We need a battery-powered spray drone for an oil palm estate. The buyer is an integrator who fits each aircraft out for that one site, about 60 a year. Crews now walk the rows with knapsacks, which is slow and wastes chemical. The drone carries 15 litres and doses palms one at a time. The spray point has to hang at least 450 mm below the landing gear when it points straight down, and aim at least 25 degrees to either side. I want 20 minutes in the air on a full tank, no more than 2.8 m across the spinning propellers so it fits between crowns, and under 50 kg loaded.

It rides in a pickup. Packed for the road, it must fit in 1,400 x 750 x 900 mm, standing on its gear. It has to survive a full-tank landing at 1 m/s. If one motor quits it must still come down under control, and if the spray head loses power it must still be able to land. It works in rain, 35 °C heat and chemical mist. The estate already owns 12S 44.4 V, 30 Ah packs: 130 x 95 x 210 mm plus a 13 mm handle on top, 4.9 kg each, 18 milliohm, with a 250 A socket, fuse, data link and remote off switch built in. Use those. Their filling kit fits a DIN 96 canister neck. The integrator also wants spare places on the tank to bolt site kit.

Aim for a build cost of about $9,000 and no more than $40,000 of tooling in total. We have a normal small-aircraft workshop: machining, sheet and tube work, welding, painting, bonding and electronics assembly. Within a day's drive there are plastic and rubber moulders, foundries, a forge, extruders, composite houses, spring makers and printing bureaux.

## Design

**What the aircraft has to lift and survive**

The dry budget is 26.2 kg with packs, so 41.2 kg with 15 kg of liquid. I choose aluminium structure below, which may add some 4 kg, so I size the rotors for 45 kg, or 441 N. Other cases are full thrust on one arm, a full-tank landing at 1 m/s (½ × 45 × 1² = 22.5 J), one dead motor and a dead lance servo.

**Decisions**

1. **Six rotors.** Within 2.8 m, four rotors could have more disc area, but a quadcopter that loses one falls. Eight would have less area and need two more complete drives. With six, one dead and its opposite throttled back, 4 × 150 N = 600 N still exceeds 441 N. Heading control will be poor in that state. I therefore set the flight controller to let the heading go as soon as a rotor stops, keep the craft level and land at once, for 441 / 4 = 110 N asks some 4 N m of each motor, over its rating; how long they bear it has to be tested.

2. **30-inch propellers on an 850 mm radius.** Neighbouring tips clear each other by 850 − 762 = 88 mm. Each rotor gives about 74 N at 2,800 rpm for 2.7 N m, and 150 N at 4,000 rpm for 5.4 N m. The direct-drive motor is rated at 3.4 N m and peaks at 6.5, so it needs no gearbox. Its shaft runs in two sealed bearings.

3. **Two packs in parallel, upright in the body.** At 120 A in hover, 2 × 30 Ah × 0.8 / 120 A gives 24 minutes. One pack would give about 14, even with its 4.9 kg saved. Each pack loses 60² × 0.018 = 65 W, so a tail fan blows air between them and out through the floor. That keeps the body from being fully sealed; a filter and a foam mat guard the openings.

4. **Tank below, electrics above.** A tank over the packs could leak onto them. Below the belly plate it sits between the legs, with pumps under its rear and the spray head under its nose.

5. **A lance that folds.** A fixed lance reaching 450 mm below the skids would need legs that much longer: 812 + 450 = 1,262 mm, over the 900 allowed. The lance therefore swings from 20° behind plumb to level, and rolls 30° each way.

6. **A spring that lifts the lance without power.** The level lance asks 0.52 N m and the spring gives an estimated 1.02. The margin, at least 0.42 N m at any angle, has to turn the dead servo and bend the hose, which with the spring's own rub ask an estimated 0.37 at most. The price is that the servo holds about 0.64 N m while spraying, and 0.78 at the far end, against 1.1 rated. Roll asks about 0.52 × sin 30° = 0.26 N m for the lance, plus a little because its axis lies 50 mm higher and because it also carries the swing unit, again against 1.1.

7. **Arms that pull out.** If they folded down at their roots, the propeller seats, 151 mm above the arm plane, would end up 2 × (332 + 151) = 966 mm apart. Instead a spigot slides into a socket and a threaded ring draws it home; power and signal contacts mate inside. A second key of opposite hand stops a clockwise arm entering an anticlockwise socket. The ring's small set screw needs a key.

8. **Aluminium arms.** A bent carbon tube is lighter but needs its own mould and hand lay-up. The cost aim favours stock 38 x 1.5 mm 6061 tube, rolled to a 700 mm radius. Full thrust gives 150 N × 0.514 m = 77 N m at the tube's root; over a section modulus of 1,510 mm³ that is 51 MPa. The socket's 37 mm waist sees 103 N m / 1,427 mm³ = 72 MPa, against a yield of about 276. Fatigue from the rotors' vibration isn't in these sums; it has to be worked out for the socket's clamped end and pin holes before release.

9. **A metal hub inside a plastic skin.** Six slit blocks hold the sockets between two rings 46 mm apart. An arm's 107 N m becomes 107 / 0.046 = 2.3 kN in each ring. Four posts carry the hub's load to the belly plate, so the shell carries no arm loads. It meets the sockets only through sponge rings, which absorb moulding error.

10. **Rotomoulded shell and tank.** At 60 a year, injection tools this large would consume the tooling money. HDPE also stands up to the chemicals. Rotomoulding shrinks unevenly, so the tank's top plate, pump plate and brackets have slots where they meet the moulded-in inserts. The tank has 36 blind M5 inserts, 13 of them spare for site kit.

11. **Moulded pods.** At 360 a year these smaller pieces justify an injection tool. Steel sleeves take the motor plate screws' clamping force off the glass-filled nylon.

12. **Tied legs in 7075 tube.** An 18 x 1.5 mm leg yields at 503 MPa × 296 mm³ = 149 N m. A tie between each pair takes the spreading load, so that it doesn't bend the belly plate and posts.

**Power, signals and liquid**

- Each pack has a fuse and a 250 A plug; its peak share is 408 / 2 = 204 A. Six rotor branches of 68 A peak feed 80 A controllers. These branches have no fuses and rely on the controllers' current limits; a short in their leads is left to the packs' fuses. Such a short could start a fire, so each branch needs a fuse of its own at the distribution board, which carries 68 A peaks and blows before the lead overheats and before the packs cut out, which would stop all six rotors. It must also break a dead short of 44.4 V / 9 milliohm = 4.9 kA from both packs, and more when they are freshly charged. Its size has to be worked out from that and from how fast the packs cut out, and the board may grow.
- Signal leads run beside the packs. Tank leads part at three sealed connectors, keyed so that pump supply can't enter the servo socket.
- Liquid runs by 12 mm suction hose to two pumps, then by 8 mm hose through meter and valve to the lance. A relief valve set to 4 bar returns the surplus. The valve shuts without power.

**Making**

- Rotomoulded: shell and tank. Injection moulded: pods. Thermoformed: hatch.
- Laser-cut: rings, tray, belly plate, ties and plates, besides foam and rubber seals; forks and tank brackets are also bent.
- Turned: sockets, spigots, lock rings, posts, filler neck. Milled: socket blocks, tank clamps, gimbal blocks.
- Rolled or sawn tube: arms, legs, skids, lance.
- Printed in PA12, with no tooling: cowls, fin, pack guides, tees, antenna clips.
- Bought: motors, propellers, controllers, avionics, pumps, valves, servos, bearings, connectors, latches and fittings. The packs are the estate's own.

**Assembly and service**

1. Fit the leg sockets to the belly plate, stand the shell on it, then fit tray and posts.
2. Lower in the hub, push the sockets through the stubs, pin and clamp them.
3. Fit legs, ties and clamps. Build the tank with pumps and gimbal, and hang it in the clamps.
4. Fit skids and lance.
5. Build each arm on the bench, plug it in and lock it.
6. Strap in the packs, close the four quarter-turn latches and fit the propellers last, with the stop switch under the tail open so that both packs are off.

With its propeller off, a cowl snaps off to reach the motor; the hatch lifts off to reach the packs.

**Check against the brief**

The six branch fuses are missed: the model below doesn't have them, and that holds up its release. So do the landing on four motors until it has been tested, the arm sockets' fatigue until it has been worked out, and the cost until it has been quoted.

| Target | Verdict |
|---|---|
| 60 a year | To be tested in production; processes chosen for it |
| 15 litres | To be tested by filling |
| Spray point 450 mm below gear | Met: 503 mm; about 440 when aimed 25° aside |
| Aim 25° each side | Met: 30° |
| 20 minutes full | To be tested; 24 worked |
| 2.8 m across propellers | Met: 2,462 mm |
| Under 50 kg loaded | To be weighed; 41.2 kg budget, perhaps 45 |
| 1,400 x 750 x 900 mm | Not shown yet: about 1,207 x 664 x 812 without the arms, lance level; stowing the arms and propellers in the same space to be laid out and tested, with a rack that isn't in the model yet |
| Landing at 1 m/s | To be tested; estimated limit 1.2 to 1.8 |
| One motor out | To be tested; thrust suffices, but the heading is let go and four motors run over their rating |
| Spray head without power | To be tested; the spring exceeds the lance's weight |
| Rain, heat, mist | To be tested; packs warm an estimated 15 K, so to 50 °C on a 35 °C day, and the estate has to be asked for their limit |
| Existing packs, DIN 96 neck | Neck met: 96 mm thread, 6 mm pitch. Packs of 130 x 95 mm have a bay of 131.2 x 95.8: measure the estate's, swelling included, and if they bind, widen the printed guides and with them the bore of the hub's rings, which clears the guides' corners by only 0.5 mm |
| Spare fixing places | Met: 13 |
| $9,000 build, $40,000 tooling | Not shown: not costed; needs quotes for pieces, bought units and the shell, tank, pod and hatch tools before release; served by stock tube, rotomoulding and printed small pieces |

design.py (build123d, millimetres) builds the pieces and their assembly, and ends with product, the parts list, where each made piece names the folder of its shop programs. Its other words: bodies: what moves as one, the first standing still; joins: how the copies of a body hold; joints: a tree, each at 0 in the pose drawn; after: joints that move first; holds_by: the pair that keeps a setting, or hand, or load; loose: taken away before the rest moves; stops: copies that meet at the end of a range; springs: their two ends; cables: drawn only; order: each copy with the way it comes from, and how far; show: about six seconds of the product at work; comes_out: pulls right out; yearly: how many are made in a year; spec: the ratings, loads, sizes and flows of such a product; drives: what moves each axis; tools: tool points with their payload; balances: it walks, flies, swims or balances. Part 1 of 5:

FILE: design.py
"""Spot-spraying hexacopter, 15 litres. X runs along the skids toward the lance; heights count from the skids' underside."""
import math
from bisect import bisect
from functools import cache

from build123d import *



def sin(degrees):
    return math.sin(math.radians(degrees))


def cos(degrees):
    return math.cos(math.radians(degrees))


def polar(radius, degrees):
    return radius * cos(degrees), radius * sin(degrees)


def four(x, y, about=0):
    return [(about + sx * x, sy * y) for sx in (1, -1) for sy in (1, -1)]


# ---- layout
ROTORS, ROTOR_R = 6, 850
ARM_ANGLES = [30 + k * 360 // ROTORS for k in range(ROTORS)]
ARM_Z = 600  # plane of the arm roots
BLADE_ANGLES = [-84, 30, 145, 11, 39, -17]

# ---- ISO metric screws
PITCH = {3: 0.5, 4: 0.7, 5: 0.8, 6: 1}
CLEAR = {3: 3.4, 4: 4.5, 5: 5.5, 6: 6.6}
CAP_HEAD = {3: (5.5, 2.5), 4: (7, 3), 5: (8.5, 4)}  # ISO 4762: diameter, key
BUTTON_HEAD = {3: (5.7, 1.65, 2), 4: (7.6, 2.2, 2.5), 5: (9.5, 2.75, 3)}  # ISO 7380: diameter, height, key
G14, G18 = (13.16, 1.337), (9.73, 0.907)  # ISO 228 pipe threads G1/4 and G1/8: diameter, pitch
INSERT_FLATS, INSERT_L, INSERT_TAP = 8, 12, 10.5  # blind hexagon insert M5, moulded in
INSERT_COLLAR, INSERT_GROOVE = 1, (6.8, 2)  # the wall fills a groove behind the insert's collar and locks it in
INSERT_BOSS, DECK_BOSS, TANK_BOSS = 15.2, (3.4, 1), (4, 0.7)  # the skin over an insert: across; its crown's radius and its foot's flare
INSERT_SLOT, INSERT_STRAY = 6, 0.012  # a plate on inserts has slots, for a moulding that shrinks so much more or less
RIVET_D, RIVET_HOLE, RIVET_HEAD, RIVET_SINK = 3.2, 3.3, 5.4, 0.2  # sealed blind rivet, and how far its head lies under the surface

# ---- body shell, about the centre of the arm plane
SHELL_WALL = 3
SHELL_ROWS = [  # height, rear, front, half width, fullness
    (-171, -152, 114, 138, 3.2), (-163, -173, 129, 150, 3.1), (-142, -199, 150, 166, 3.0), (-110, -227, 174, 182, 2.85),
    (-70, -246, 206, 194, 2.65), (-24, -256, 245, 201, 2.52), (0, -258, 252, 203, 2.5), (22, -251, 249, 198, 2.5),
    (38, -234, 244, 186, 2.55), (47, -217, 239, 176, 2.6)]
FLOOR, DECK = SHELL_ROWS[0][0], SHELL_ROWS[-1][0]
STUB_MOULDED, STUB_END, STUB_D, STUB_BLEND = 316, 305, 48, 12  # each stub is moulded shut and over-long, and cut off from the centre of the opening
STUB_ROWS = [  # radius, half width, depth under and height over the arm plane; a hump stands on the back of each stub
    (170, 78, 31, 38), (194, 58, 30, 35), (218, 42, 29, 33), (234, 35, 27, 36), (250, 29, 26, 44), (266, 26, 25, 32), (282, 24.5, 24.2, 25.5),
    (STUB_MOULDED, STUB_D / 2, STUB_D / 2, STUB_D / 2)]
OPENING_L, OPENING_W, OPENING_R = 388, 324, 135  # for hub and packs
GLANDS, GLAND_THREAD, GLAND_HOLE, GLAND_FLATS, GLAND_L = [(0, -116), (0, 116)], (20, 1.5), 20.5, 24, 25  # EN 62444, M20
LEAD_D, GLAND_WAYS = 3, [polar(4.2, 60 * k) for k in range(6)]  # every lead that leaves the body, and its place in a gland
TAIL_Z, TAIL_FLAT, TAIL_Y = -100, 9, 60  # a flat under the tail takes the fan, and beside it the stop switch and the breather
SWITCH_THREAD, SWITCH_HOLE, SWITCH_DEPTH, SWITCH_TRAVEL, BREATHER_THREAD, BREATHER_HOLE = (16, 1), 16.5, 26, 2.5, (12, 1.5), 12.2

# ---- cooling: a fan blows some 8 L/s in at the tail, along and between the packs, and out through the floor.
# In hover the packs lose 130 W, and a loaded flight of 24 minutes warms them by about 15 K.
FAN_SIDE, FAN_T, FAN_BORE, FAN_HUB, FAN_BLADES, FAN_FLANGE, FAN_TAP, FAN_SCREWS = 80, 25, 76.4, 35, 7, 4, 9, four(35.75, 35.75)  # standard 80 mm fan
INTAKES, INTAKE_D, FILTER_SIDE, FILTER_T = four(17.5, 17.5), 32, 84, 5
EXHAUST_X, EXHAUST_D, EXHAUST_PITCH, MAT_T = 85, 30, 36, 5  # a mat of open-cell foam between floor and tray keeps splashes out
EXHAUSTS = [(EXHAUST_X, (k - 1.5) * EXHAUST_PITCH) for k in range(4)]

# ---- hatch
HATCH_LAP, HATCH_WALL, HATCH_RISE = 8, 2.2, 14
HATCH_FLANGE, HATCH_SLOPE, HATCH_BLEND = 18, 50, 10  # the step stiffens the rim
LATCH_IN, LATCH_ANGLE, LATCH_LAP = 40, 48, 7  # a quarter-turn latch stands so far inside each corner of the opening, and its cam laps under the deck
LATCH_THREAD, LATCH_FLATS, LATCH_PLAY, LATCH_SHAFT, LATCH_SQUARE, LATCH_TAP, CAM_W, CAM_T = (16, 1), 13.5, 0.2, 10, 6, 10, 13, 2.5
LATCH_PAD_T, LATCH_PAD_ARC, LATCH_LUG, LATCH_LUG_PLAY = 4, 22, 6, 1  # a pad backs the hatch at each latch, and its lug centres it in the opening
GASKET_T, GASKET_GAP = 6, 4  # soft sponge, squeezed by a third

# ---- hub, posts and tray
RING_IN, RING_OUT, LOWER_T, UPPER_T, SHELF_X, SHELF_W = 119, 158, 3, 2, 190, 76
BLOCK_R, BLOCK_L, BLOCK_W, BLOCK_H, BLOCK_WAIST, BLOCK_SLIT = 139, 34, 53, 46, 42, 1.5
BLOCK_SCREWS, BLOCK_HOLE, BLOCK_BORE, BLOCK_TAP = four(10.5, 22.5), 4.3, 38.1, 7.5  # the screws bear in close holes
PLAIN_SCREWS, PINCH_SCREWS = BLOCK_SCREWS[1::2], BLOCK_SCREWS[0::2]  # from above; the second pair draws the slit shut
POSTS, POST_D, POST_COLLAR, POST_HOLE, POST_TAP = four(55, 120), 12, (16, 3), 12.5, 12
SEAL_D, SEAL_T, SEAL_GAP = 20, 4, 3.2
TRAY_T, TRAY_Z = 2, FLOOR + SHELL_WALL + SEAL_GAP
TRAY_EDGE = [(104, 66), (80, 100), (67, 130), (22, 130), (16, 101), (-16, 101), (-22, 130), (-67, 130), (-88, 88), (-153, 55)]  # one side
POST_FOOT = FLOOR - SEAL_GAP
POST_STEP, POST_L = TRAY_Z + TRAY_T - POST_FOOT, -BLOCK_H / 2 - LOWER_T - POST_FOOT
PACK, PACK_GAP, PACK_CHAMFER, PACK_STRAPS, STRAP_W, STRAP_T = (130, 95, 210), 5, 3.5, (-50, 50), 20, 1.2
HANDLE, HANDLE_BAR, HANDLE_WELL = (122, 18, 13), 7, (92, 60, 18)
DIVIDER, DIVIDER_WEB, DIVIDER_FOOT, DIVIDER_WINDOW, DIVIDER_SCREWS = (90, PACK_GAP - 0.4, 190), 2, 10, (66, 146), [(-36, 0), (0, 0), (36, 0)]
GUIDE_WALL, GUIDE_RETURN, GUIDE_PLAY, GUIDE_FLARE, GUIDE_MOUTH, GUIDE_RIM = 2, 12, 0.6, 7, 16, (4, 6)
GUIDE_PEGS, GUIDE_PEG_D, GUIDE_SCREWS, GUIDE_EAR = [(-36, 4), (36, 4)], 5, [(-33, 26), (33, 26)], (10, 4)
GUIDE_WINDOWS, GUIDE_WINDOW = (-45, -15, 15, 45), (22, 160)  # the leads are tied to the bars between them
PLUG, PLUG_Z, PLUG_NOSE, PLUG_POLES, PLUG_POLE_D = (20, 40, 30), 29, (9, 34, 16), (-9, 9), 8
PDB_X, PDB_L, PDB_W, PDB_T, PDB_STAND, PDB_HOLES = -112, 80, 110, 3.2, 8, four(34, 48)
PDB_ARMS = [(20, 41), (0, 41), (-20, 41), (-20, -41), (0, -41), (20, -41)]  # XT90 outlets, in the order of the arms
PDB_AUX, PDB_PACKS = [(-32, -19), (-32, 19), (-32, 0)], [(4, 8), (4, 22), (4, -8), (4, -22)]  # XT30 outlets; plus and minus of each pack
XT90_PITCH, XT90_HOLE, XT30_PITCH, XT30_HOLE, WIRE_HOLE = 11, 6.2, 5, 2.7, 5.6
MODULE_X, MODULE, PAD_T, DAMPER_H = 156, (44, 56, 13), 2, 8
FC, FC_EARS = (40, 56, 18), four(24, 20)
# Each kind of circuit has a plug of its own size and key; the only one at 44.4 V is an XT30, which mates with nothing else on the modules.
SUPPLY_PLUG, RAIL_PLUG, MODULE_PLUG, SMALL_PLUG, COAX_PLUG = (10.2, 5.2), (5.5, 9), (7, 6), (5, 4), (5, 5)  # 44.4 V; the low rails; 5 V and data; 12 V; antenna
HARNESS_PLUG, NEAR_HARNESS_PLUG, PLUG_IN, PLUG_OUT = (18, 11), (16.5, 12.5), 5, 8
FC_SOCKETS = [(bearing, FC[0] / 2, across, 10, size) for bearing, across, size in (  # bearing, out, across, up, plug
    (0, 14, HARNESS_PLUG), (0, -14, NEAR_HARNESS_PLUG), (0, 0, RAIL_PLUG), (180, -16, MODULE_PLUG), (180, 16, MODULE_PLUG), (180, 0, SMALL_PLUG))]
POWER_SOCKETS = [(180, MODULE[0] / 2, 0, 6, SUPPLY_PLUG), (0, MODULE[0] / 2, 0, 6, RAIL_PLUG)]
RADIO_SOCKETS = [(180, MODULE[0] / 2, 18, 6, MODULE_PLUG), *((180, MODULE[0] / 2, across, 6, COAX_PLUG) for across in (8, 0, -8))]

# ---- arm lock; sizes along the arm are radii from the centre
ARM_D, ARM_WALL = 38, 1.5
ARM_BORE = ARM_D - 2 * ARM_WALL
SOCKET_START, SOCKET_END, SOCKET_BORE, SOCKET_SEAT = BLOCK_R - BLOCK_L / 2, 332, 34, 77
SOCKET_WAIST, WAIST_RAMP = 37, 4  # between the seat and the block, where the wall is thicker inside
LOCK_THREAD, LOCK_PITCH, LOCK_SET = 44, 1.5, 7.5  # a set screw in the ring's lip keeps it tight
# The stub only meets the socket through a sponge ring on its end, so that it may stand 2 off centre and 1.5 long or short.
STUB_GASKET_T, STUB_GASKET_GAP, COLLAR_D, COLLAR_T, THREAD_RELIEF = 12, 8, 49, 3, (42, 3)
MOUTH_D, MOUTH_L, MOUTH_TAPER = 36.4, 15, 3  # the O-ring passes the slots in a wider mouth without touching, and is squeezed in by the taper behind them
LOCK_D, LOCK_START, LOCK_L, LOCK_LIP_BORE = 50, 317, 27, 38.4
SPIGOT_IN, SPIGOT_OUT, SPIGOT_BORE, FLANGE_D, FLANGE_T = 55, 50, 31, 42, 4
SPIGOT_FIT, SPIGOT_GLUED, SPIGOT_LAND = ARM_BORE - 0.1, ARM_BORE - 0.3, MOUTH_D - 0.1
ORING_AT, ORING_W, ORING_ROOT = 11, 2, 32.7  # for an O-ring 32 x 1.5
KEY_D, KEY_L, KEY_FOOT, KEY_BACK, KEY_SLOT, KEY_FLARE, PIN_HOLE = 5, 8, 13, 11, 5.1, (1.5, 2.5), 4.1  # the key is in its slot 5 before the contacts meet
CODE_D, CODE_SLOT = 3, 3.6  # a second key, on the left of anticlockwise arms and on the right of clockwise ones
CONNECTOR_PIN_AT, PLUG_COLLAR, CONTACT_L = 5, 2, 9  # a pin clocks each half of the connector to the key
ARM_PULL = 70  # until the connector's pins have left the socket
KEY_WEB_BORE, KEY_WEB_L = 24, 12  # the spigot's wall is thick round the key

# ---- arm
ARM_START, ARM_BEND_AT, ARM_BEND_R, ARM_RISE, ARM_TIP = SOCKET_END + FLANGE_T, 404, 700, 22, 136
ARM_END = (ARM_BEND_AT + ARM_BEND_R * sin(ARM_RISE) + ARM_TIP * cos(ARM_RISE), ARM_BEND_R * (1 - cos(ARM_RISE)) + ARM_TIP * sin(ARM_RISE))
ARM_RIVET_AT, POD_RIVET_AT = 30, 18  # from the tube's ends; two rivets at each set the rotor upright and back the glue
BUNG_T, BUNG_D = 4, 36

# ---- pod, about the centre of its floor; X points away from the body
POD_Z, POD_D, POD_RIM, POD_RIM_D, POD_FOOT_D = 72, 102, 63, 98, 90
POD_SLOPE, POD_DROP, POD_EDGE, POD_FLOOR = 6, 3, 6, 2.5
POD_MOUTH, SNAP_Z, SNAP, SNAP_GROOVE_D, SNAP_GROOVE_W = 95, 52, 0.5, 96.4, 3
POD_STUB_L, POD_STUB_D, POD_SEAT_D, POD_LEAD_IN, POD_THROAT, POD_THROAT_L = 36, 42.5, ARM_D + 0.3, 0.6, 34, 26
POD_STUB_ROOT, POD_STUB_FLARE = 22, 1.6  # how far the stub runs on into the barrel, and how much it widens
COWL_H, COWL_HOLE, COWL_WALL = 12, 74, 1.8
COWL_SKIRT, SKIRT_WALL, SKIRT_SLITS, SKIRT_SLIT, BARB_ARC = 12.4, 1.2, range(45, 360, 90), 1.5, 6  # a barb beside each slit snaps into the pod
COWL_NOTCH = (8, 1.5)  # over the arm, to pry the cowl off
MOTOR_PLATE, MOTOR_PLATE_Z, MOTOR_PLATE_SCREWS, MOTOR_LEDGE = (52, 72, 4), 30, four(17, 29), 4
LIMITER_D, LIMITER_HOLE, LIMITER_FLANGE = 6, 5.92, (8, 1)  # a knurled steel sleeve keeps each screw's clamping force off the nylon
ESC, ESC_X, ESC_Z, ESC_EARS = (52, 43, 14), -3, 11, [(0, 25.5), (0, -25.5)]
ESC_LEDGES = [((-32, 0, 0), (16, 24, 7)), ((28, 8, 5), (16, 24, 6))]  # place and size: they hold the sockets for the arm's leads and for the motor's
POD_PLUG_AT, POD_PLUG, PHASE_PLUG_AT, PHASE_PLUG, PHASE_PITCH = (-34.5, 0, 2), (20, 8, 21), (30.5, 8, 6), (20, 7, 11), 6.5
LAMP_SOCKET = (0, ESC_X + ESC[0] / 2, -13, 9, SMALL_PLUG)
LAMP_X, LENS, LAMP_WINDOW = 33, (11, 27, 2), (7, 22)
LAMP_BOARD, LAMP_Z, LAMP_SCREWS, LAMP_PADS = (12, 38, 1.6), 12, [(0, 15), (0, -15)], [(-3.5, 9), (-3.5, 5.8)]
DRAIN_X, VENTS, VENT = -34, range(-24, 17, 8), (34, 3)  # air passes the speed controller and the motor

# ---- motor 8120, about the centre of its mounting face
MOTOR_D, MOTOR_H, MOTOR_BASE, MOTOR_PCD, MOTOR_SHAFT = 88, 45, 58, 40, 12
STATOR_D, STATOR_H, STATOR_Z, SLOTS, POLES, MOTOR_BEARINGS = 81, 20, 9, 36, 42, (2, 25)
MOTOR_Z = MOTOR_PLATE_Z + MOTOR_PLATE[2]

# ---- propeller, 30 x 10.9 inch, about the centre of its seat: 74 N and 2.7 N m at 2800 rpm in loaded hover, 150 N and 5.4 N m at 4000 rpm
PROP_D, PROP_HUB_D, PROP_HUB_H, PROP_PILOT, PROP_PCD = 762, 40, 7, 10, 23
PROP_PLATE_D, PROP_PLATE_T = 36, 2.5
BLADE_CAMBER = 0.06  # of the chord
BLADE_EDGE = 0.9  # land at the leading and trailing edges
BLADE_ROWS = [  # radius, leading edge ahead, its height, chord, angle, thickness
    (0, 14, 3.5, 28, 0, 5.2), (26, 14, 3.5, 28, 0, 5.2), (48, 14, 6, 33, 12, 5.2), (76, 14, 9, 56, 21, 5), (104, 15, 10, 70, 22, 4.6), (132, 16, 11, 69, 18.5, 4.4),
    (190, 16, 13, 59, 13.1, 3.8), (260, 14, 16, 46, 9.6, 3), (330, 9, 19, 30, 7.6, 2.2), (365, 4, 21, 19, 6.9, 1.7), (PROP_D / 2, -1, 22, 8, 6.6, 1.2)]
BLADE_STATIONS = [10 + (PROP_D / 2 - 10) * k / 24 for k in range(25)]

# ---- fin, about the centre of the deck
FIN_ROWS = [(-12, 229, 27, 15), (12, 235, 26, 14), (45, 248, 21, 11), (82, 263, 19, 9)]  # height, centre, half length, half width
FIN_H, FIN_TOP_X = FIN_ROWS[-1][:2]
FIN_FOOT_X, FIN_SCREWS, FIN_FOOT_T, FIN_CABLE_X, FIN_CABLE_D = 219, [(219, -24), (219, 24)], 5, 224, 7
PLATFORM_T, PLATFORM_ROWS, PLATFORM_SCREWS = 3, [(246, 25), (292, 33), (350, 19)], (-11, 11)  # centre and radius of each round
GNSS_X, GNSS_D, GNSS_H = 349, 24, 80
RECEIVER_X, RECEIVER_D, RECEIVER_H = 304, 44, 14  # its compass stands here, far from the motors' currents
RECEIVER_SCREWS, RECEIVER_SOCKETS = [(0, 15), (0, -15)], [(180, RECEIVER_D / 2, 0, 7, MODULE_PLUG), (90, RECEIVER_D / 2, 0, 7, COAX_PLUG)]

# ---- landing gear; sizes along a leg count down from the belly plate
# Legs and skids are 7075 tube, which springs back from 149 N m: the gear takes a loaded landing at 1.2 to 1.8 m/s, and a skid's tip 840 N.
BELLY, BELLY_R, BELLY_WINDOW_X, BELLY_WINDOW = (228, 328, 3), 18, 60, (80, 156)  # the cooling air leaves through the window
BELLY_Z = ARM_Z + POST_FOOT - BELLY[2]
ROD_AT, ROD_D, ROD_L = (20, -178), 9, 120
LEG_X, LEG_Y, LEG_SPLAY, LEG_D, LEG_WALL = 85, 135, 19, 18, 1.5
SKID_L, SLEEVE_D, SLEEVE_L = 576, 30, 176
LEG_REACH = (BELLY_Z - SLEEVE_D / 2) / cos(LEG_SPLAY)
LEG_TOP, LEG_L = 12, 407
FITTING_D, LEG_FIT = 24, 18.1
LEG_SOCKET_D, LEG_SOCKET_FLANGE, LEG_SOCKET_L, LEG_BOLT, LEG_BOLT_HOLE = 42, 17, 70, 40, 5.2
LEG_SOCKET_SCREWS, LEG_SOCKET_TAP = four(10.5, 10), 8.5
TIE_W, TIE_T, TIE_HOLE, TIE_END = 13, 3, 5.1, 10  # a tie joins each pair of legs across the craft, on the sockets' bolts
TEE_D, TEE_L, TEE_H, TEE_BOLT, TEE_BOLT_HOLE, TEE_GRIP, TEE_LIFT = 27, 50, 44, 30, 4.2, 26, 1.5  # its barrel stands high, so that the sleeves touch down first
SLEEVE_BORE = 0.97  # a soft sleeve's bore, as a share of its tube
CLAMP_AT, CLAMP_L, CLAMP_D, CLAMP_EAR, CLAMP_REACH, CLAMP_SLIT, CLAMP_SCREW, CLAMP_SPACING = 180, 32, 27, 14, 27, 2, 21, 16
BRACKET_T, BRACKET_H, BRACKET_FOOT, BRACKET_BOLT, BRACKET_SCREWS, BRACKET_SLOT = 3, 36, 28, 19, (-10, 10), 2
CLIP_AT, CLIP_D, CLIP_L, CLIP_OFFSET, WHIP_ANGLE, WHIP_D, WHIP_L = 102, 24, 24, 15, 21, 7, 125

# ---- tank, about the middle of its sump's plane
TANK_Z, TANK_H, TANK_HALF, TANK_WALL, TANK_EDGE = 116, 207, 156, 3, 12
TANK_REAR, TANK_FRONT, NOSE_Z = -190, 197, 102  # the front is the back of the scoop under the nose
KEEL_X, KEEL_SLOPE = 62, 8  # the bottom rises from here to the rear
NOSE_X, NOSE_SLOPE = 140, 10  # the top falls from here to the nose
BILGE, CHEEK = ((0, TANK_HALF, 86), 90, -48), ((160, 96, 62), 59, -50)
TANK_FACETS = [  # a point of the facet, the bearing and the elevation of its normal; each is mirrored in Y
    ((0, 0, TANK_H), 0, 90), ((0, 0, 0), 0, -90), ((KEEL_X, 0, 0), 180, KEEL_SLOPE - 90), ((NOSE_X, 0, TANK_H), 0, 90 - NOSE_SLOPE),
    ((0, TANK_HALF, 0), 90, 0), BILGE, ((TANK_REAR, 0, 0), 180, 0), ((TANK_REAR, 0, 80), 180, -40), ((-128, TANK_HALF, 0), 135, 0),
    ((92, TANK_HALF, 0), 59, 0), ((190, 97, 152), 59, -13), CHEEK, ((286, 0, 0), 0, 0), ((286, 0, 128), 0, -26), ((TANK_FRONT, 0, 20), 0, -68)]
SPARE_INSERTS = [(TANK_FACETS[4], -107, 99), (TANK_FACETS[4], 51, 99), (BILGE, -32, 40), (BILGE, 21, 40), (CHEEK, 176, 42), (CHEEK, 149, 23)]  # facet, x, z
CHIN_INSERT_X = 166  # a spare one in the middle of the last facet
NECK_AT, NECK_D, NECK_H, NECK_FLANGE = 86, 96, 32, (100, 3)  # along the falling top
NECK_PITCH, NECK_RELIEF, FILLER_D, FILLER_HOLE = 6, (88, 9), 82, 88  # DIN 96 canister neck
BUTTRESS_DEPTH, BUTTRESS_ROOT, BUTTRESS_FLANKS, CAP_TURNS, CAP_PLAY = 2.5, 2, (10, 30), 2, 0.3  # its buttress thread; the cap pulls on the steep flank
CAP_D, CAP_H, CAP_TOP, CAP_RIBS, CAP_SEAL_T, CAP_SEAL_GAP = 114, 30, 3, 12, 2, 1.6
STRAINER_D, STRAINER_H = 80, 45
OUTLET_X, OUTLET_D, OUTLET_H, OUTLET_HOLE = 94, 38, 24, 20
RETURN_Z, RELIEF_TURN, RELIEF_AXIS, RELIEF_REACH, RELIEF_LIFT = 140, -60, 15, 26, 4  # the relief valve returns the pumps' flow through the rear wall
TOP_PLATE, TOP_PLATE_X, TOP_PLATE_SCREWS = (220, 200, 1), 10, four(95, 85)
SIDE_STRAP_X, SIDE_STRAP_W, SIDE_STRAP_DROP, NOSE_STRAP_W, NOSE_STRAP_DROP = -26, 25, 84, 42, 52
NOSE_STRAP_AT, NOSE_STRAP_BEARING, WEBBING_T = (184, -101), -59, 1
SENSOR_X, SENSOR_Z, SENSOR_TAB = 48, 24, 22  # on the far bilge; it trips with half a litre left
LEAD_CLIP_D, LEAD_CLIP_T, LEAD_CLIP_REACH, TANK_PLUG_ENDS = 14, 1.6, 14, (-16, 8, 26)  # P-clips under three of the top plate's screws hold the tank's connectors
PUMP_KEYS, NOSE_KEYS = (0, 90), (0, 150)  # the pumps' 44.4 V plugs don't enter the servos' socket

# ---- pumps, in the plane of the keel
PUMP_PLATE_T, PUMP_PLATE_SCREWS = 3, four(40, 48, -152)
PUMP_PLATE_EDGE = [(-98, 60), (-150, 68), (-262, 68), (-262, -100), (-244, -118), (-216, -118), (-170, -68), (-98, -60)]
PUMP_X, PUMP_Y, PUMP_L, PUMP_AXIS, PUMP_FEET = -134, 33, 138, -30, four(24, 28, -94)
PUMP_INLET, PUMP_OUTLET = -43, -18
METER_AT, METER_AXIS, METER_EARS = (-232, -92), -42, [(0, 19), (0, -19)]
VALVE_Y, VALVE_Z, VALVE_BOLTS, VALVE_PORTS, VALVE_PORT_Z, VALVE_LIFT = -42, 58, [(-10, 4), (10, 4)], (8, 22), -9, 5
SUCTION, DELIVERY = 12, 8  # hoses

# ---- gimbal; each unit about its servo's ears, Z along its axis and Y toward the web of its fork
GIMBAL_X, GIMBAL_STEP, LANCE_LEAN = 232, 50, 3
SERVO, SERVO_AXIS, SERVO_TOP, SERVO_EAR_T, SERVO_EARS = (40.4, 20, 36.7), 10.1, 10, 2.5, four(24.75, 5, 10.1)  # standard servo case
NUT_PLATE = (8, 18, 5)  # takes two screws of a servo's ear
HORN_TOP, HORN_SCREWS = 17, [(7, 0), (-7, 0)]  # disc horn, M3 on 14
FORK_T, FORK_WEB, FORK_DROP, FORK_ENDS, FORK_CHEEK, FORK_HOLE = 2, 20, 13.5, (-24, 41), 36, 20
FORK_NOTCH = 22  # the bearing's cheek ends here below the axis, for the spring's leg
FORK_TANK_SCREWS, FORK_BLOCK_SCREWS = four(7, 18, 22), (-4.5, 4.5)
KNUCKLE_W, KNUCKLE_T, HUB_DROP, HUB_PORT, HUB_SEAT, HUB_SET = 24, 16, 46, 15, 14, 39
BOSS_D, BOSS_H, BOSS_SCREWS = 36, 6, [(15, 0), (-15, 0)]
CLINCH_HOLE, CLINCH_D, CLINCH_H, CLINCH_SHANK = 4.2, 6.35, 1.5, 1.4  # self-clinching nut M3
FORK_MID, KNUCKLE_MID = (SERVO_EAR_T + FORK_CHEEK + FORK_T) / 2, HORN_TOP + KNUCKLE_T / 2
LANCE_D, LANCE_WALL, LANCE_L, LANCE_SLEEVES, LANCE_SLEEVE = 8, 1, 558, (402, 478), (12, 40)
LANCE_SUPPORT = (5.95, 0.75, HUB_SEAT)  # a steel sleeve in the lance's end backs its wall under the set screw
NOZZLE_AT, NOZZLE_L, NOZZLE_SEAT, NOZZLE_TIP_D = 572, 80, 18, 10
STOWED, STOP_AT = 90 - LANCE_LEAN, 25
# The return spring lies ahead of the swing axis, and its leg bears on a roller on the hub: its leverage grows as the lance rises.
# It gives 1.02 N m at the level lance, whose weight asks 0.52 wet and loaded, and at every angle 0.42 more than the weight, against 0.37 at most for the dead servo, the hose and its own rub.
# The servo holds 0.64 N m while spraying, and 0.78 at the far end of the swing.
SPRING_WIRE, SPRING_R, SPRING_PITCH, SPRING_TURNS, SPRING_WOUND = 2, 12, 2.3, 16, 283  # the last: degrees from free to stowed
SPRING_Z, SPRING_LEG, SPRING_BEND, SPRING_TAIL = 48.5, 48, 4, 17
ROLLER_AT, ROLLER_D, ROLLER_PIN, ROLLER_TAP = (-7.5, -41), 8, (5, 20), 9.5
ARBOR_AT, ARBOR_FOOT, ARBOR_D, ARBOR_BORE, ARBOR_H, ARBOR_SLOT = (14, -5), 8, 20, 16.5, 56, 2.5
CIRCLIP = (19, 1.2, 1.3)  # DIN 471: groove, ring's thickness, groove's width
SWING_Z = TANK_Z + NOSE_Z - FORK_WEB - GIMBAL_STEP
HOVER = (NOZZLE_AT + NOZZLE_L) * cos(LANCE_LEAN) + NOZZLE_TIP_D / 2 * sin(LANCE_LEAN) - SWING_Z

UP = (Align.CENTER, Align.CENTER, Align.MIN)
DOWN = (Align.CENTER, Align.CENTER, Align.MAX)


def faired(rows, at):
    """The row at any station, on curves that pass through the given rows and never overshoot them."""
    rates = [[(v - u) / (b[0] - a[0]) for u, v in zip(a, b)] for a, b in zip(rows, rows[1:])]
    slopes = [rates[0], *([2 * p * q / (p + q) if p * q > 0 else 0 for p, q in zip(a, b)] for a, b in zip(rates, rates[1:])), rates[-1]]
    k = min(max(bisect([r[0] for r in rows], at) - 1, 0), len(rows) - 2)
    h = rows[k + 1][0] - rows[k][0]
    t = (at - rows[k][0]) / h
    return [(1 + 2 * t) * (1 - t) ** 2 * a + t * (1 - t) ** 2 * h * p + t * t * (3 - 2 * t) * b + t * t * (t - 1) * h * q
            for a, b, p, q in zip(rows[k], rows[k + 1], slopes[k], slopes[k + 1])]


def rounded(corners, radius):
    """Points and directions along a path of straights and arcs; a corner takes a smaller radius only where its straights are short."""
    corners = [Vector(c) for c in corners]
    legs = [b - a for a, b in zip(corners, corners[1:])]
    ways = [leg.normalized() for leg in legs]
    spread = [0, *(math.tan(math.radians(a.get_angle(b)) / 2) for a, b in zip(ways, ways[1:])), 0]
    path = [(corners[0], ways[0])]
    for k in range(1, len(corners) - 1):
        r = min(radius, *(legs[i].length / (spread[i] + spread[i + 1]) for i in (k - 1, k)))
        before, after = ways[k - 1], ways[k]
        crown = corners[k] + (after - before).normalized() * r * (math.hypot(1, spread[k]) - 1)
        path += [(corners[k] - before * r * spread[k], before), (crown, (before + after).normalized()), (corners[k] + after * r * spread[k], after)]
    path.append((corners[-1], ways[-1]))
    return [point for point, last in zip(path, [None, *path]) if not last or (point[0] - last[0]).length > 0.01]


def beside(corners, shift):
    """The corners of a path that runs at an even distance from another, and starts so far off it."""
    ways = [(b - a).normalized() for a, b in zip(corners, corners[1:])]
    points = [corners[0] + shift]
    for corner, way, next_way in zip(corners[1:], ways, [*ways[1:], ways[-1]]):
        points.append(points[-1] + way * ((corner - points[-1]).dot(way + next_way) / way.dot(way + next_way)))
    return points


def closed_curve(points):
    """A smooth section through an even number of points, in two halves."""
    points, half = [Vector(p) for p in points], len(points) // 2
    ways = [(points[k + 1] - points[k - 1]) * (2 / 3) - (points[k + 2] - points[k - 2]) / 12 for k in (0, half)]
    return Face(Wire([Edge.make_spline(part, ends, parameters=list(range(half + 1)), scale=False)
                      for part, ends in ((points[:half + 1], ways), (points[half:] + points[:1], ways[::-1]))]))


def half_section(*points):
    """The face that a round piece is revolved from; points are (radius, height)."""
    return Face(Wire.make_polygon([(r, 0, z) for r, z in points]))


def rod(at, way, d, length, mode=Mode.ADD):
    """Adds a cylinder to the part in hand."""
    with Locations(Plane(at, z_dir=way)):
        Cylinder(d / 2, length, align=UP, mode=mode)


def drill(at, way, d, depth):
    rod(at, way, d, depth, Mode.SUBTRACT)


def holes(points, d):
    """Takes round holes out of the sketch in hand."""
    with Locations(*points):
        Circle(d / 2, mode=Mode.SUBTRACT)


def slots(points, centre=(0, 0)):
    """Slots for screws into a moulding's inserts; each lies along the line from the pattern's centre."""
    for point in points:
        out = Vector(point) - Vector(centre)
        with Locations(point):
            SlotCenterToCenter(math.ceil(2 * INSERT_STRAY * out.length), INSERT_SLOT, rotation=math.degrees(math.atan2(out.Y, out.X)), mode=Mode.SUBTRACT)


def tapped(at, way, d, depth):
    """A blind metric thread, and its core hole three pitches deeper."""
    drill(at, way, d, depth)
    drill(at, way, d - PITCH[d], depth + 3 * PITCH[d])


def rivet_hole(seat, depth):
    """A countersunk hole under a plane that touches the surface."""
    with Locations(seat):
        CounterSinkHole(RIVET_HOLE / 2, RIVET_HEAD / 2 + RIVET_SINK, depth, counter_sink_angle=90)


def hexagon_bar(flats, length):
    return Solid.extrude(Face(Wire.make_polygon([polar(flats / 2 / cos(30), 60 * k) for k in range(6)])), (0, 0, length))


@cache
def insert_blank():
    """An insert's outside, under its face: the flats take the torque, the groove the pull."""
    root, wide = INSERT_GROOVE
    with BuildPart() as part:
        add(hexagon_bar(INSERT_FLATS, -INSERT_L))
        revolve(half_section((root / 2, -INSERT_COLLAR), (INSERT_FLATS, -INSERT_COLLAR), (INSERT_FLATS, -INSERT_COLLAR - wide), (root / 2, -INSERT_COLLAR - wide)), Axis.Z, mode=Mode.SUBTRACT)
    return part.part


def insert_rooms(seats):
    """What the inserts take up; each lies under its seat."""
    return [Location(seat) * insert_blank() for seat in seats]


def insert_bosses(seats, wall, crown, flare):
    """The skin that forms round each insert in the mould."""
    r = INSERT_BOSS / 2
    with BuildPart() as boss:
        revolve(half_section((0, -wall / 2), (r + flare + wall / 2, -wall / 2), (r, -wall - flare), (r, -INSERT_L - wall), (0, -INSERT_L - wall)), Axis.Z)
        fillet(boss.edges().filter_by(GeomType.CIRCLE).sort_by(Axis.Z)[0], crown)
    return [Location(seat) * boss.part for seat in seats]


KEEL = Plane((KEEL_X, 0, 0), x_dir=(cos(KEEL_SLOPE), 0, -sin(KEEL_SLOPE)), z_dir=(sin(KEEL_SLOPE), 0, cos(KEEL_SLOPE)))
NECK = Plane((NOSE_X + NECK_AT * cos(NOSE_SLOPE), 0, TANK_H - NECK_AT * sin(NOSE_SLOPE)), x_dir=(cos(NOSE_SLOPE), 0, -sin(NOSE_SLOPE)), z_dir=(sin(NOSE_SLOPE), 0, cos(NOSE_SLOPE)))
POD_BASE = Plane((0, 0, -POD_DROP), x_dir=(cos(POD_SLOPE), 0, sin(POD_SLOPE)), z_dir=(-sin(POD_SLOPE), 0, cos(POD_SLOPE)))
POD_SEAT = Plane((ARM_END[0] - ROTOR_R, 0, ARM_END[1] - POD_Z), x_dir=(0, 1, 0), z_dir=(-cos(ARM_RISE), 0, -sin(ARM_RISE)))  # where the arm's end bears


# ======== body

def hull_point(z, bearing):
    _, rear, front, half, n = faired(SHELL_ROWS, z)
    c, s = cos(bearing), sin(bearing)
    size = (abs(c) ** n + abs(s) ** n) ** (-1 / n)
    return Vector((rear + front) / 2 + (front - rear) / 2 * c * size, half * s * size, z)


def hull_section(z, wall):
    """The hull's outline at a height, or that of the room inside its wall."""
    points = []
    for bearing in range(0, 360, 15):
        along = hull_point(z, bearing + 1) - hull_point(z, bearing - 1)
        normal = along.cross(hull_point(z + 0.5, bearing) - hull_point(z - 0.5, bearing)).normalized()
        level = Vector(normal.X, normal.Y, 0)
        points.append(hull_point(z, bearing) - level * (wall / level.length ** 2))
    return closed_curve(points)


TAIL_NORMAL = (hull_point(TAIL_Z + 1, 180) - hull_point(TAIL_Z - 1, 180)).cross(Vector(0, 1, 0)).normalized()
TAIL = Plane(hull_point(TAIL_Z, 180), x_dir=(0, 1, 0), z_dir=TAIL_NORMAL).offset(-TAIL_FLAT)
SWITCH_SEAT, BREATHER_SEAT = (TAIL.shift_origin(TAIL.from_local_coords((y, 0))) for y in (-TAIL_Y, TAIL_Y))
DECK_SEATS = [Plane((x, y, DECK)) for x, y in FIN_SCREWS]


def stub_section(r, angle, wall):
    here, before, after = (faired(STUB_ROWS, r + step) for step in (0, -3, 3))
    wide, deep, high = (here[i] - wall * math.hypot(1, (after[i] - before[i]) / 6) for i in (1, 2, 3))
    hump = lambda a: (high - deep) * max(0, -cos(a)) ** 3
    return closed_curve([Vector(r, wide * sin(a), hump(a) - deep * cos(a)).rotate(Axis.Z, angle) for a in range(0, 360, 30)])


@cache
def hull(wall=0):
    """The body's outside as one solid, with six stubs that flare into it; with a wall, the room inside."""
    low, high, root, tip = FLOOR + wall, DECK - wall, STUB_ROWS[0][0], STUB_MOULDED - wall
    with BuildPart() as part:
        loft([hull_section(low + (high - low) * ((1 - cos(k * 15)) * 0.3 + k / 12 * 0.4), wall) for k in range(13)])
        split(bisect_by=TAIL.offset(-wall), keep=Keep.BOTTOM)
        for angle in ARM_ANGLES:
            loft([stub_section(root + (tip - root) * k / 24, angle, wall) for k in range(25)])
            fillet(part.edges(Select.NEW), STUB_BLEND + wall)
    return part.part


def shell_holes():
    """Where each drilled hole starts, its way, its size and its depth."""
    depth = SHELL_WALL + 1.5
    return [*(((x, y, FLOOR), (0, 0, 1), d, depth) for points, d in ((POSTS, POST_HOLE), (GLANDS, GLAND_HOLE), (EXHAUSTS, EXHAUST_D)) for x, y in points),
            *((TAIL.from_local_coords(point), -TAIL.z_dir, d, depth) for points, d in ((INTAKES, INTAKE_D), (FAN_SCREWS, CLEAR[4])) for point in points),
            *((seat.origin, -seat.z_dir, d, depth) for seat, d in ((SWITCH_SEAT, SWITCH_HOLE), (BREATHER_SEAT, BREATHER_HOLE))),
            ((FIN_CABLE_X, 0, DECK), (0, 0, -1), FIN_CABLE_D, depth)]


def round_opening(lap):
    """Length, width and corner radius of an outline that stands so far outside the opening."""
    return OPENING_L + 2 * lap, OPENING_W + 2 * lap, OPENING_R + lap


def make_body_shell():
    with BuildPart() as part:
        add(hull())
        add(hull(SHELL_WALL), mode=Mode.SUBTRACT)
        add(insert_bosses(DECK_SEATS, SHELL_WALL, *DECK_BOSS))
        add(insert_rooms(DECK_SEATS), mode=Mode.SUBTRACT)
        with BuildSketch(Plane.XY.offset(DECK + 1)):
            RectangleRounded(*round_opening(0))
        extrude(amount=-SHELL_WALL - 2, mode=Mode.SUBTRACT)
        for angle in ARM_ANGLES:
            drill((*polar(STUB_END, angle), 0), (*polar(1, angle), 0), 2 * STUB_D, STUB_D)
        for at, way, d, depth in shell_holes():
            drill(Vector(at) - Vector(way), way, d, depth + 1)
    return part.part


def hatch_form(wall, lap):
    """All that lies under the hatch; with a wall, under its top face."""
    foot, run = HATCH_LAP - HATCH_FLANGE + wall * sin(HATCH_SLOPE / 2) / cos(HATCH_SLOPE / 2), HATCH_RISE * cos(HATCH_SLOPE) / sin(HATCH_SLOPE)
    with BuildPart() as part:
        for z, stand in ((wall, foot), (wall + HATCH_RISE, foot - run)):
            with BuildSketch(Plane.XY.offset(z)):
                RectangleRounded(*round_opening(stand))
        loft(ruled=True)
        fillet(part.edges().group_by(Axis.Z)[-1], HATCH_BLEND + wall)
        with BuildSketch(Plane.XY.offset(wall)):
            RectangleRounded(*round_opening(lap))
        extrude(amount=-10 - wall)
    return part.part


HATCH_TOP = HATCH_RISE + HATCH_WALL
CORNERS = [Pos(x, y) * Rot(0, 0, math.degrees(math.atan2(math.copysign(sin(LATCH_ANGLE), y), math.copysign(cos(LATCH_ANGLE), x))))
           for x, y in four(OPENING_L / 2 - OPENING_R, OPENING_W / 2 - OPENING_R)]  # the centre of each corner's arc; X points to its latch
LATCH_R, LATCH_GRIP = OPENING_R - LATCH_IN, SHELL_WALL + GASKET_GAP + HATCH_TOP


def latch_barrel(play=0):
    """Its flats keep it from turning."""
    with BuildSketch() as barrel:
        Circle((LATCH_THREAD[0] + play) / 2)
        Rectangle(2 * LATCH_THREAD[0], LATCH_FLATS + play, mode=Mode.INTERSECT)
    return barrel.face()


def latch_holes():
    return [corner * Pos(LATCH_R, 0) * latch_barrel(2 * LATCH_PLAY) for corner in CORNERS]


def make_hatch():
    with BuildPart() as part:
        add(hatch_form(HATCH_WALL, HATCH_LAP))
        add(hatch_form(0, HATCH_LAP + 5), mode=Mode.SUBTRACT)
        extrude(latch_holes(), HATCH_TOP, dir=(0, 0, 1), mode=Mode.SUBTRACT)
    return part.part


def make_latch_pad():
    """About the centre of a corner's arc, on the underside of the flange. It carries the latch's pull down the step to the rim."""
    foot, lug = OPENING_R + HATCH_LAP - HATCH_FLANGE, OPENING_R - LATCH_LUG_PLAY
    top, inner, under = foot - HATCH_RISE * cos(HATCH_SLOPE) / sin(HATCH_SLOPE), LATCH_R - 14, HATCH_RISE - LATCH_PAD_T
    with BuildPart() as part:
        with BuildSketch(Plane.XZ.rotated((0, 0, -LATCH_PAD_ARC / 2))) as section:
            Polygon((inner, HATCH_RISE), (inner, under), (top - 3, under), (foot - 1, -LATCH_LUG), (lug - 1.5, -LATCH_LUG), (lug, 2.5 - LATCH_LUG), (lug, 0), (foot, 0), (top, HATCH_RISE), align=None)
            fillet(section.vertices().sort_by_distance((top, HATCH_RISE, 0))[0], HATCH_BLEND)
        revolve(axis=Axis.Z, revolution_arc=LATCH_PAD_ARC)
        drill((LATCH_R, 0, under), (0, 0, 1), LATCH_THREAD[0] + 1, LATCH_PAD_T)
    return part.part


def make_hatch_gasket():
    with BuildPart() as part:
        with BuildSketch():
            RectangleRounded(*round_opening(HATCH_LAP))
            RectangleRounded(*round_opening(0), mode=Mode.SUBTRACT)
        extrude(amount=GASKET_T)
    return part.part


def make_exhaust_mat():
    with BuildPart() as part:
        with BuildSketch():
            SlotOverall(len(EXHAUSTS) * EXHAUST_PITCH, EXHAUST_PITCH, rotation=90)
        extrude(amount=MAT_T)
    return part.part


def on_arms(points):
    """Points given about a socket block, at all six blocks."""
    return [tuple(Vector(BLOCK_R + x, y).rotate(Axis.Z, a))[:2] for a in ARM_ANGLES for x, y in points]


def hub_ring(thickness, nose, hole_sets):
    """With a shelf at the tail, and one that reaches so far toward the nose."""
    with BuildPart() as part:
        with BuildSketch() as plate:
            Circle(RING_OUT)
            with Locations(((nose - SHELF_X) / 2, 0)):
                RectangleRounded(nose + SHELF_X, SHELF_W, 12)
            fillet([v for v in plate.vertices() if abs(math.hypot(v.X, v.Y) - RING_OUT) < 0.01], 10)
            Circle(RING_IN, mode=Mode.SUBTRACT)
            for points, d in [(on_arms(BLOCK_SCREWS), BLOCK_HOLE), (POSTS, CLEAR[5]), *hole_sets]:
                holes(points, d)
        extrude(amount=thickness)
    return part.part


FC_DAMPERS = [(x - MODULE_X, y) for x, y in FC_EARS]
GUIDE_Y, GUIDE_H = PACK[1] + PACK_GAP / 2 + GUIDE_PLAY, BLOCK_H / 2 + UPPER_T - TRAY_Z - TRAY_T


def on_guides(points):
    """Points given about a pack guide, at both guides."""
    return [(side * x, side * (GUIDE_Y + y)) for side in (1, -1) for x, y in points]


def make_lower_ring():
    return hub_ring(LOWER_T, SHELF_X, [(FC_DAMPERS, 3)])


def make_upper_ring():
    return hub_ring(UPPER_T, 0, [(on_guides(GUIDE_SCREWS), CLINCH_HOLE), (on_arms([(0, 0)]), CLEAR[4])])


def block_outline():
    with BuildSketch() as outline:
        RectangleRounded(BLOCK_W, BLOCK_H, 1.5)
        holes([(-BLOCK_WAIST / 2 - 12, 0)], 24)
    return outline.face()


def make_socket_block():
    """A slit clamp: the waist is its hinge. The bore lies along Z; Y points up in the craft."""
    with BuildPart() as part:
        extrude(block_outline(), BLOCK_L / 2, both=True)
        Hole(BLOCK_BORE / 2)
        chamfer(part.edges().filter_by(GeomType.CIRCLE).filter_by(lambda e: e.is_closed).sort_by(Axis.Z)[-1], 0.5)
        Box(BLOCK_W, BLOCK_SLIT, BLOCK_L, align=(Align.MIN, Align.CENTER, Align.CENTER), mode=Mode.SUBTRACT)
        for side, pinch_hole in ((1, BLOCK_HOLE), (-1, 4)):
            for along, across in PLAIN_SCREWS:
                tapped((across, side * BLOCK_H / 2, along), (0, -side, 0), 4, BLOCK_TAP)
            for along, across in PINCH_SCREWS:  # clear above the slit, tapped right through below it
                drill((across, 0, along), (0, side, 0), pinch_hole, BLOCK_H)
        drill((0, 0, 0), (0, 1, 0), 4, BLOCK_H)  # thread for the screw that pins the socket
    return part.part


POST_COLLAR_TOP = POST_STEP + POST_COLLAR[1]
POST_ENDS = [[(POST_D / 2 - 0.5, end), (POST_D / 2, end + way * 0.5), (POST_D / 2, collar), (POST_COLLAR[0] / 2, collar)] for end, way, collar in ((0, 1, POST_STEP), (POST_L, -1, POST_COLLAR_TOP))]


def make_post():
    """As thick at its foot as in its shank; the collar holds the tray down."""
    with BuildPart() as part:
        revolve(half_section((0, 0), *POST_ENDS[0], *POST_ENDS[1][::-1], (0, POST_L)), Axis.Z)
        tapped((0, 0, 0), (0, 0, 1), 5, POST_TAP)
        tapped((0, 0, POST_L), (0, 0, -1), 5, POST_TAP)
    return part.part


def make_post_spacer():
    """Carries a post on to the upper ring, so that both rings share its load."""
    with BuildPart() as part:
        Cylinder(POST_D / 2, BLOCK_H, align=UP)
        chamfer(part.edges().filter_by(GeomType.CIRCLE), 0.5)
        Hole(CLEAR[5] / 2)
    return part.part


def make_floor_seal():
    with BuildPart() as part:
        Cylinder(SEAL_D / 2, SEAL_T)
        Hole(POST_D / 2)
    return part.part


PDB_STANDS = [(PDB_X + x, y) for x, y in PDB_HOLES]

def make_battery_tray():
    with BuildPart() as part:
        with BuildSketch() as plate:
            Polygon(*TRAY_EDGE, *((x, -y) for x, y in TRAY_EDGE[::-1]), align=None)
            fillet(plate.vertices(), 5)
            with Locations(*four(27, 48)):
                RectangleRounded(38, 66, 8, mode=Mode.SUBTRACT)
            with Locations((PDB_X, 0)):
                RectangleRounded(46, 70, 8, mode=Mode.SUBTRACT)
            holes(POSTS, POST_D + 0.2)
            holes(on_guides(GUIDE_PEGS), GUIDE_PEG_D + 0.4)
            holes(PDB_STANDS, CLEAR[3])
            holes(EXHAUSTS, EXHAUST_D)
            holes(DIVIDER_SCREWS, 2.4)
        extrude(amount=TRAY_T)
    return part.part


def make_pack_divider():
    """Holds the packs apart by its foot and its head, which leads them in; the air passes its thin posts."""
    long, wide, high = DIVIDER
    half = [(DIVIDER_FOOT / 2, 0), (wide / 2, (DIVIDER_FOOT - wide) / 2), (wide / 2, 10), (DIVIDER_WEB / 2, 13), (DIVIDER_WEB / 2, high - 25), (wide / 2, high - 20), (wide / 2, high - 10), (0.6, high)]
    with BuildPart() as part:
        with BuildSketch(Plane.YZ):
            Polygon(*half, *((-y, z) for y, z in half[::-1]), align=None)
        extrude(amount=long / 2, both=True)
        with BuildSketch(Plane.XZ):
            with Locations((0, high / 2 - 6)):
                RectangleRounded(*DIVIDER_WINDOW, 10)
        extrude(amount=wide, both=True, mode=Mode.SUBTRACT)
        for x, y in DIVIDER_SCREWS:
            drill((x, y, 0), (0, 0, 1), 1.7, 6)
    return part.part


GUIDE_TOP = GUIDE_H + GUIDE_MOUTH
GUIDE_RAIL = (GUIDE_FLARE + GUIDE_RIM[0], GUIDE_TOP - GUIDE_RIM[1])  # the outer, lower edge of the rim that the straps go round


def guide_form(*levels):
    """A loft through outlines that stand so far off the packs' room: (height, distance)."""
    with BuildPart() as part:
        for z, off in levels:
            with BuildSketch(Plane.XY.offset(z)):
                with Locations((0, -GUIDE_Y)):
                    RectangleRounded(PACK[0] + 2 * (GUIDE_PLAY + off), 2 * (GUIDE_Y + off), 4 + off)
        loft(ruled=True)
    return part.part


def make_pack_guide():
    """About the middle of its inner face, on the tray. It leads a pack's outer corners down from a flared mouth, keeps the leads out of the bay and anchors the straps."""
    with BuildPart() as part:
        add(guide_form((0, GUIDE_WALL), (GUIDE_H, GUIDE_WALL), (GUIDE_TOP, GUIDE_FLARE + GUIDE_WALL)))
        add(guide_form((GUIDE_RAIL[1], GUIDE_RAIL[0]), (GUIDE_TOP, GUIDE_RAIL[0])))
        for x, y in GUIDE_SCREWS:  # ears on the upper ring
            with BuildSketch(Plane.YZ.offset(x)):
                with Locations((0, GUIDE_H)):
                    Polygon((0, 0), (y + 5, 0), (y + 5, GUIDE_EAR[1]), (y - 4, GUIDE_EAR[1]), (GUIDE_RAIL[0], 12), (0, 12), align=None)
            extrude(amount=GUIDE_EAR[0] / 2, both=True)
            drill((x, y, GUIDE_H), (0, 0, 1), CLEAR[3], GUIDE_EAR[1])
        with Locations(*GUIDE_PEGS):
            Cylinder(3.8, 6, align=UP)
            Cylinder(GUIDE_PEG_D / 2, TRAY_T + 1, align=DOWN)
        chamfer(part.edges().group_by(Axis.Z)[0], 1)
        add(guide_form((0, 0), (GUIDE_H, 0), (GUIDE_TOP, GUIDE_FLARE)), mode=Mode.SUBTRACT)
        split(bisect_by=Plane.XZ.offset(GUIDE_RETURN), keep=Keep.BOTTOM)
        with BuildSketch(Plane.XZ):
            with Locations(*[(x, GUIDE_H / 2) for x in GUIDE_WINDOWS]):
                RectangleRounded(*GUIDE_WINDOW, 8)
            with Locations(*[(x, GUIDE_RAIL[1]) for x in PACK_STRAPS]):
                Rectangle(STRAP_W + 2, 3, align=(Align.CENTER, Align.MAX))
        extrude(amount=-GUIDE_RAIL[0], mode=Mode.SUBTRACT)
    return part.part


def distribution_outline():
    with BuildSketch() as outline:
        RectangleRounded(PDB_L, PDB_W, 6)
        holes(PDB_HOLES, 3.2)
    return outline.face()


def make_distribution_board():
    with BuildPart() as part:
        with BuildSketch():
            add(distribution_outline())
            for outlets, pitch, d in ((PDB_ARMS, XT90_PITCH, XT90_HOLE), (PDB_AUX, XT30_PITCH, XT30_HOLE)):
                holes([(x, y + side * pitch / 2) for x, y in outlets for side in (1, -1)], d)
            holes(PDB_PACKS, WIRE_HOLE)
        extrude(amount=PDB_T)
    return part.part


def make_module_pad():
    with BuildPart() as part:
        with BuildSketch():
            RectangleRounded(MODULE[0] - 4, MODULE[1] - 4, 3)
        extrude(amount=PAD_T)
    return part.part


def make_fin():
    with BuildPart() as part:
        for z, x, long, wide in FIN_ROWS:
            with BuildSketch(Plane.XY.offset(z)):
                with Locations((x, 0)):
                    Ellipse(long, wide)
        loft()
        with BuildSketch(Plane.XZ):  # the underside follows the deck and the fall of the hull
            Polygon((180, 0), (180, -30), (254, -30), (240.5, 0), align=None)
        extrude(amount=30, both=True, mode=Mode.SUBTRACT)
        with BuildSketch():
            with Locations((FIN_FOOT_X, 0)):
                RectangleRounded(22, 62, 8)
            holes(FIN_SCREWS, CLEAR[5])
        extrude(amount=FIN_FOOT_T)
        for z, x, d in ((0, FIN_CABLE_X, FIN_CABLE_D + 8), (FIN_H, FIN_TOP_X, FIN_CABLE_D + 2)):  # way for the receiver's lead
            with BuildSketch(Plane.XY.offset(z)):
                with Locations((x, 0)):
                    Circle(d / 2)
        loft(mode=Mode.SUBTRACT)
        drill((FIN_CABLE_X, 0, 0), (-1, 0, 0), 3, 25)  # drain
        for x in PLATFORM_SCREWS:
            drill((FIN_TOP_X + x, 0, FIN_H), (0, 0, -1), 2.3, 8)
    return part.part


def make_platform():
    with BuildPart() as part:
        with BuildSketch():
            for x, r in PLATFORM_ROWS:
                with Locations((x, 0)):
                    Circle(r)
            for (x0, r0), (x1, r1) in zip(PLATFORM_ROWS, PLATFORM_ROWS[1:]):
                turn = math.degrees(math.acos((r0 - r1) / (x1 - x0)))
                Polygon(*(Vector(x, 0) + Vector(polar(r, side * turn)) for x, r, side in ((x0, r0, -1), (x1, r1, -1), (x1, r1, 1), (x0, r0, 1))), align=None)
            holes([(FIN_TOP_X + x, 0) for x in PLATFORM_SCREWS] + [(RECEIVER_X + x, y) for x, y in RECEIVER_SCREWS], 3.2)
            holes([(FIN_TOP_X, 0)], FIN_CABLE_D + 2)
            holes([(GNSS_X, 0)], CLEAR[6])
        extrude(amount=PLATFORM_T)
    return part.part


# ======== arm lock, each piece along Z from the socket's mouth

SOCKET_L, COLLAR_BACK = SOCKET_END - SOCKET_START, STUB_END + STUB_GASKET_GAP - SOCKET_END
COLLAR_FRONT = COLLAR_BACK + COLLAR_T
SOCKET_HEAD = -COLLAR_FRONT - THREAD_RELIEF[1]
SOCKET_FOOT = [(ARM_D / 2 - 0.5, -SOCKET_L), (ARM_D / 2, 0.5 - SOCKET_L)]
SOCKET_RELIEF = [(ARM_D / 2, BLOCK_L + WAIST_RAMP - SOCKET_L), (SOCKET_WAIST / 2, BLOCK_L + 2 * WAIST_RAMP - SOCKET_L), (SOCKET_WAIST / 2, -SOCKET_SEAT - 2 * WAIST_RAMP), (ARM_D / 2, -SOCKET_SEAT - WAIST_RAMP)]
SOCKET_COLLAR = [(ARM_D / 2, COLLAR_BACK), (COLLAR_D / 2, COLLAR_BACK), (COLLAR_D / 2, COLLAR_FRONT)]
SOCKET_OUTSIDE = [(THREAD_RELIEF[0] / 2, COLLAR_FRONT), (THREAD_RELIEF[0] / 2, -SOCKET_HEAD), (LOCK_THREAD / 2, -SOCKET_HEAD), (LOCK_THREAD / 2, -1), (LOCK_THREAD / 2 - 1, 0)]
SOCKET_INSIDE = [(MOUTH_D / 2 + 0.6, 0), (MOUTH_D / 2, -1), (MOUTH_D / 2, -MOUTH_L), (ARM_BORE / 2, -MOUTH_L - MOUTH_TAPER), (ARM_BORE / 2, -SOCKET_SEAT), (SOCKET_BORE / 2, -SOCKET_SEAT)]
SLOT_END, RECEPTACLE_PIN_Z, PLUG_PIN_Z = -KEY_BACK - 0.5, CONNECTOR_PIN_AT - SOCKET_SEAT, CONNECTOR_PIN_AT - SPIGOT_IN


def o_ring_groove(z, root, width):
    """Cuts an outside groove in the part in hand."""
    low, high = z - width / 2, z + width / 2
    revolve(half_section((root / 2, low), (root, low), (root, high), (root / 2, high)), Axis.Z, mode=Mode.SUBTRACT)


def arm_socket(hand):
    """Hand 1 takes an anticlockwise arm."""
    with BuildPart() as part:
        revolve(half_section(*SOCKET_FOOT, *SOCKET_RELIEF, *SOCKET_COLLAR, *SOCKET_OUTSIDE, *SOCKET_INSIDE, (SOCKET_BORE / 2, -SOCKET_L)), Axis.Z)
        with BuildSketch(Plane.XZ):  # the slot that clocks the arm
            SlotCenterToCenter(-2 * SLOT_END, KEY_SLOT, rotation=90)
            Polygon((KEY_SLOT / 2 + KEY_FLARE[0], 0), (-KEY_SLOT / 2 - KEY_FLARE[0], 0), (-KEY_SLOT / 2, -KEY_FLARE[1]), (KEY_SLOT / 2, -KEY_FLARE[1]), align=None)
        extrude(amount=-LOCK_THREAD, mode=Mode.SUBTRACT)
        with BuildSketch(Plane.YZ):  # the slot for the code key
            SlotCenterToCenter(-2 * SLOT_END, CODE_SLOT, rotation=90)
        extrude(amount=hand * LOCK_THREAD, mode=Mode.SUBTRACT)
        drill((0, 0, RECEPTACLE_PIN_Z), (0, 1, 0), CODE_D - 0.02, ARM_D)
        drill((0, 0, BLOCK_R - SOCKET_END), (0, 1, 0), PIN_HOLE, ARM_D)
    return part.part


def make_arm_socket():
    return arm_socket(1)


def make_arm_socket_cw():
    return arm_socket(-1)


def make_stub_gasket():
    with BuildPart() as part:
        Cylinder(LOCK_D / 2, STUB_GASKET_T, align=UP)
        Hole(ARM_D * SLEEVE_BORE / 2)
    return part.part


SPIGOT_END = FLANGE_T + SPIGOT_OUT
SPIGOT_INNER = [(SPIGOT_FIT / 2 - 0.6, -SPIGOT_IN), (SPIGOT_FIT / 2, 1 - SPIGOT_IN), (SPIGOT_FIT / 2, -MOUTH_L - 0.5), (SPIGOT_LAND / 2, 1 - MOUTH_L), (SPIGOT_LAND / 2, 0),
                (FLANGE_D / 2, 0), (FLANGE_D / 2, FLANGE_T)]
SPIGOT_OUTER = [(SPIGOT_GLUED / 2 - 0.6, SPIGOT_END), (SPIGOT_GLUED / 2, SPIGOT_END - 1), (SPIGOT_GLUED / 2, FLANGE_T)]
ORING_Z, KEY_WEB = ORING_AT - SPIGOT_IN, (-KEY_BACK - KEY_WEB_L / 2, -KEY_BACK + KEY_WEB_L / 2)
SPIGOT_BORES = [[(SPIGOT_BORE / 2, end), (SPIGOT_BORE / 2, web), (KEY_WEB_BORE / 2, web)] for end, web in zip((-SPIGOT_IN, SPIGOT_END), KEY_WEB)]


def arm_spigot(hand):
    with BuildPart() as part:
        revolve(half_section(*SPIGOT_INNER, *SPIGOT_OUTER[::-1], *SPIGOT_BORES[1], *SPIGOT_BORES[0][::-1]), Axis.Z)
        o_ring_groove(ORING_Z, ORING_ROOT, ORING_W)
        drill((0, 0, -KEY_BACK), (0, 1, 0), KEY_D - 0.02, ARM_D)
        drill((0, 0, -KEY_BACK), (hand, 0, 0), CODE_D - 0.02, ARM_D)
        drill((0, 0, PLUG_PIN_Z), (0, 1, 0), CODE_D - 0.02, ARM_D)
        drill((-ARM_D, 0, FLANGE_T + ARM_RIVET_AT), (1, 0, 0), RIVET_HOLE, 2 * ARM_D)
    return part.part


def make_arm_spigot():
    return arm_spigot(1)


def make_arm_spigot_cw():
    return arm_spigot(-1)


LOCK_LOW = LOCK_START - SOCKET_END
LOCK_HIGH = LOCK_LOW + LOCK_L
LOCK_RELIEF = (LOCK_THREAD / 2 + 0.25, 4)  # radius, width
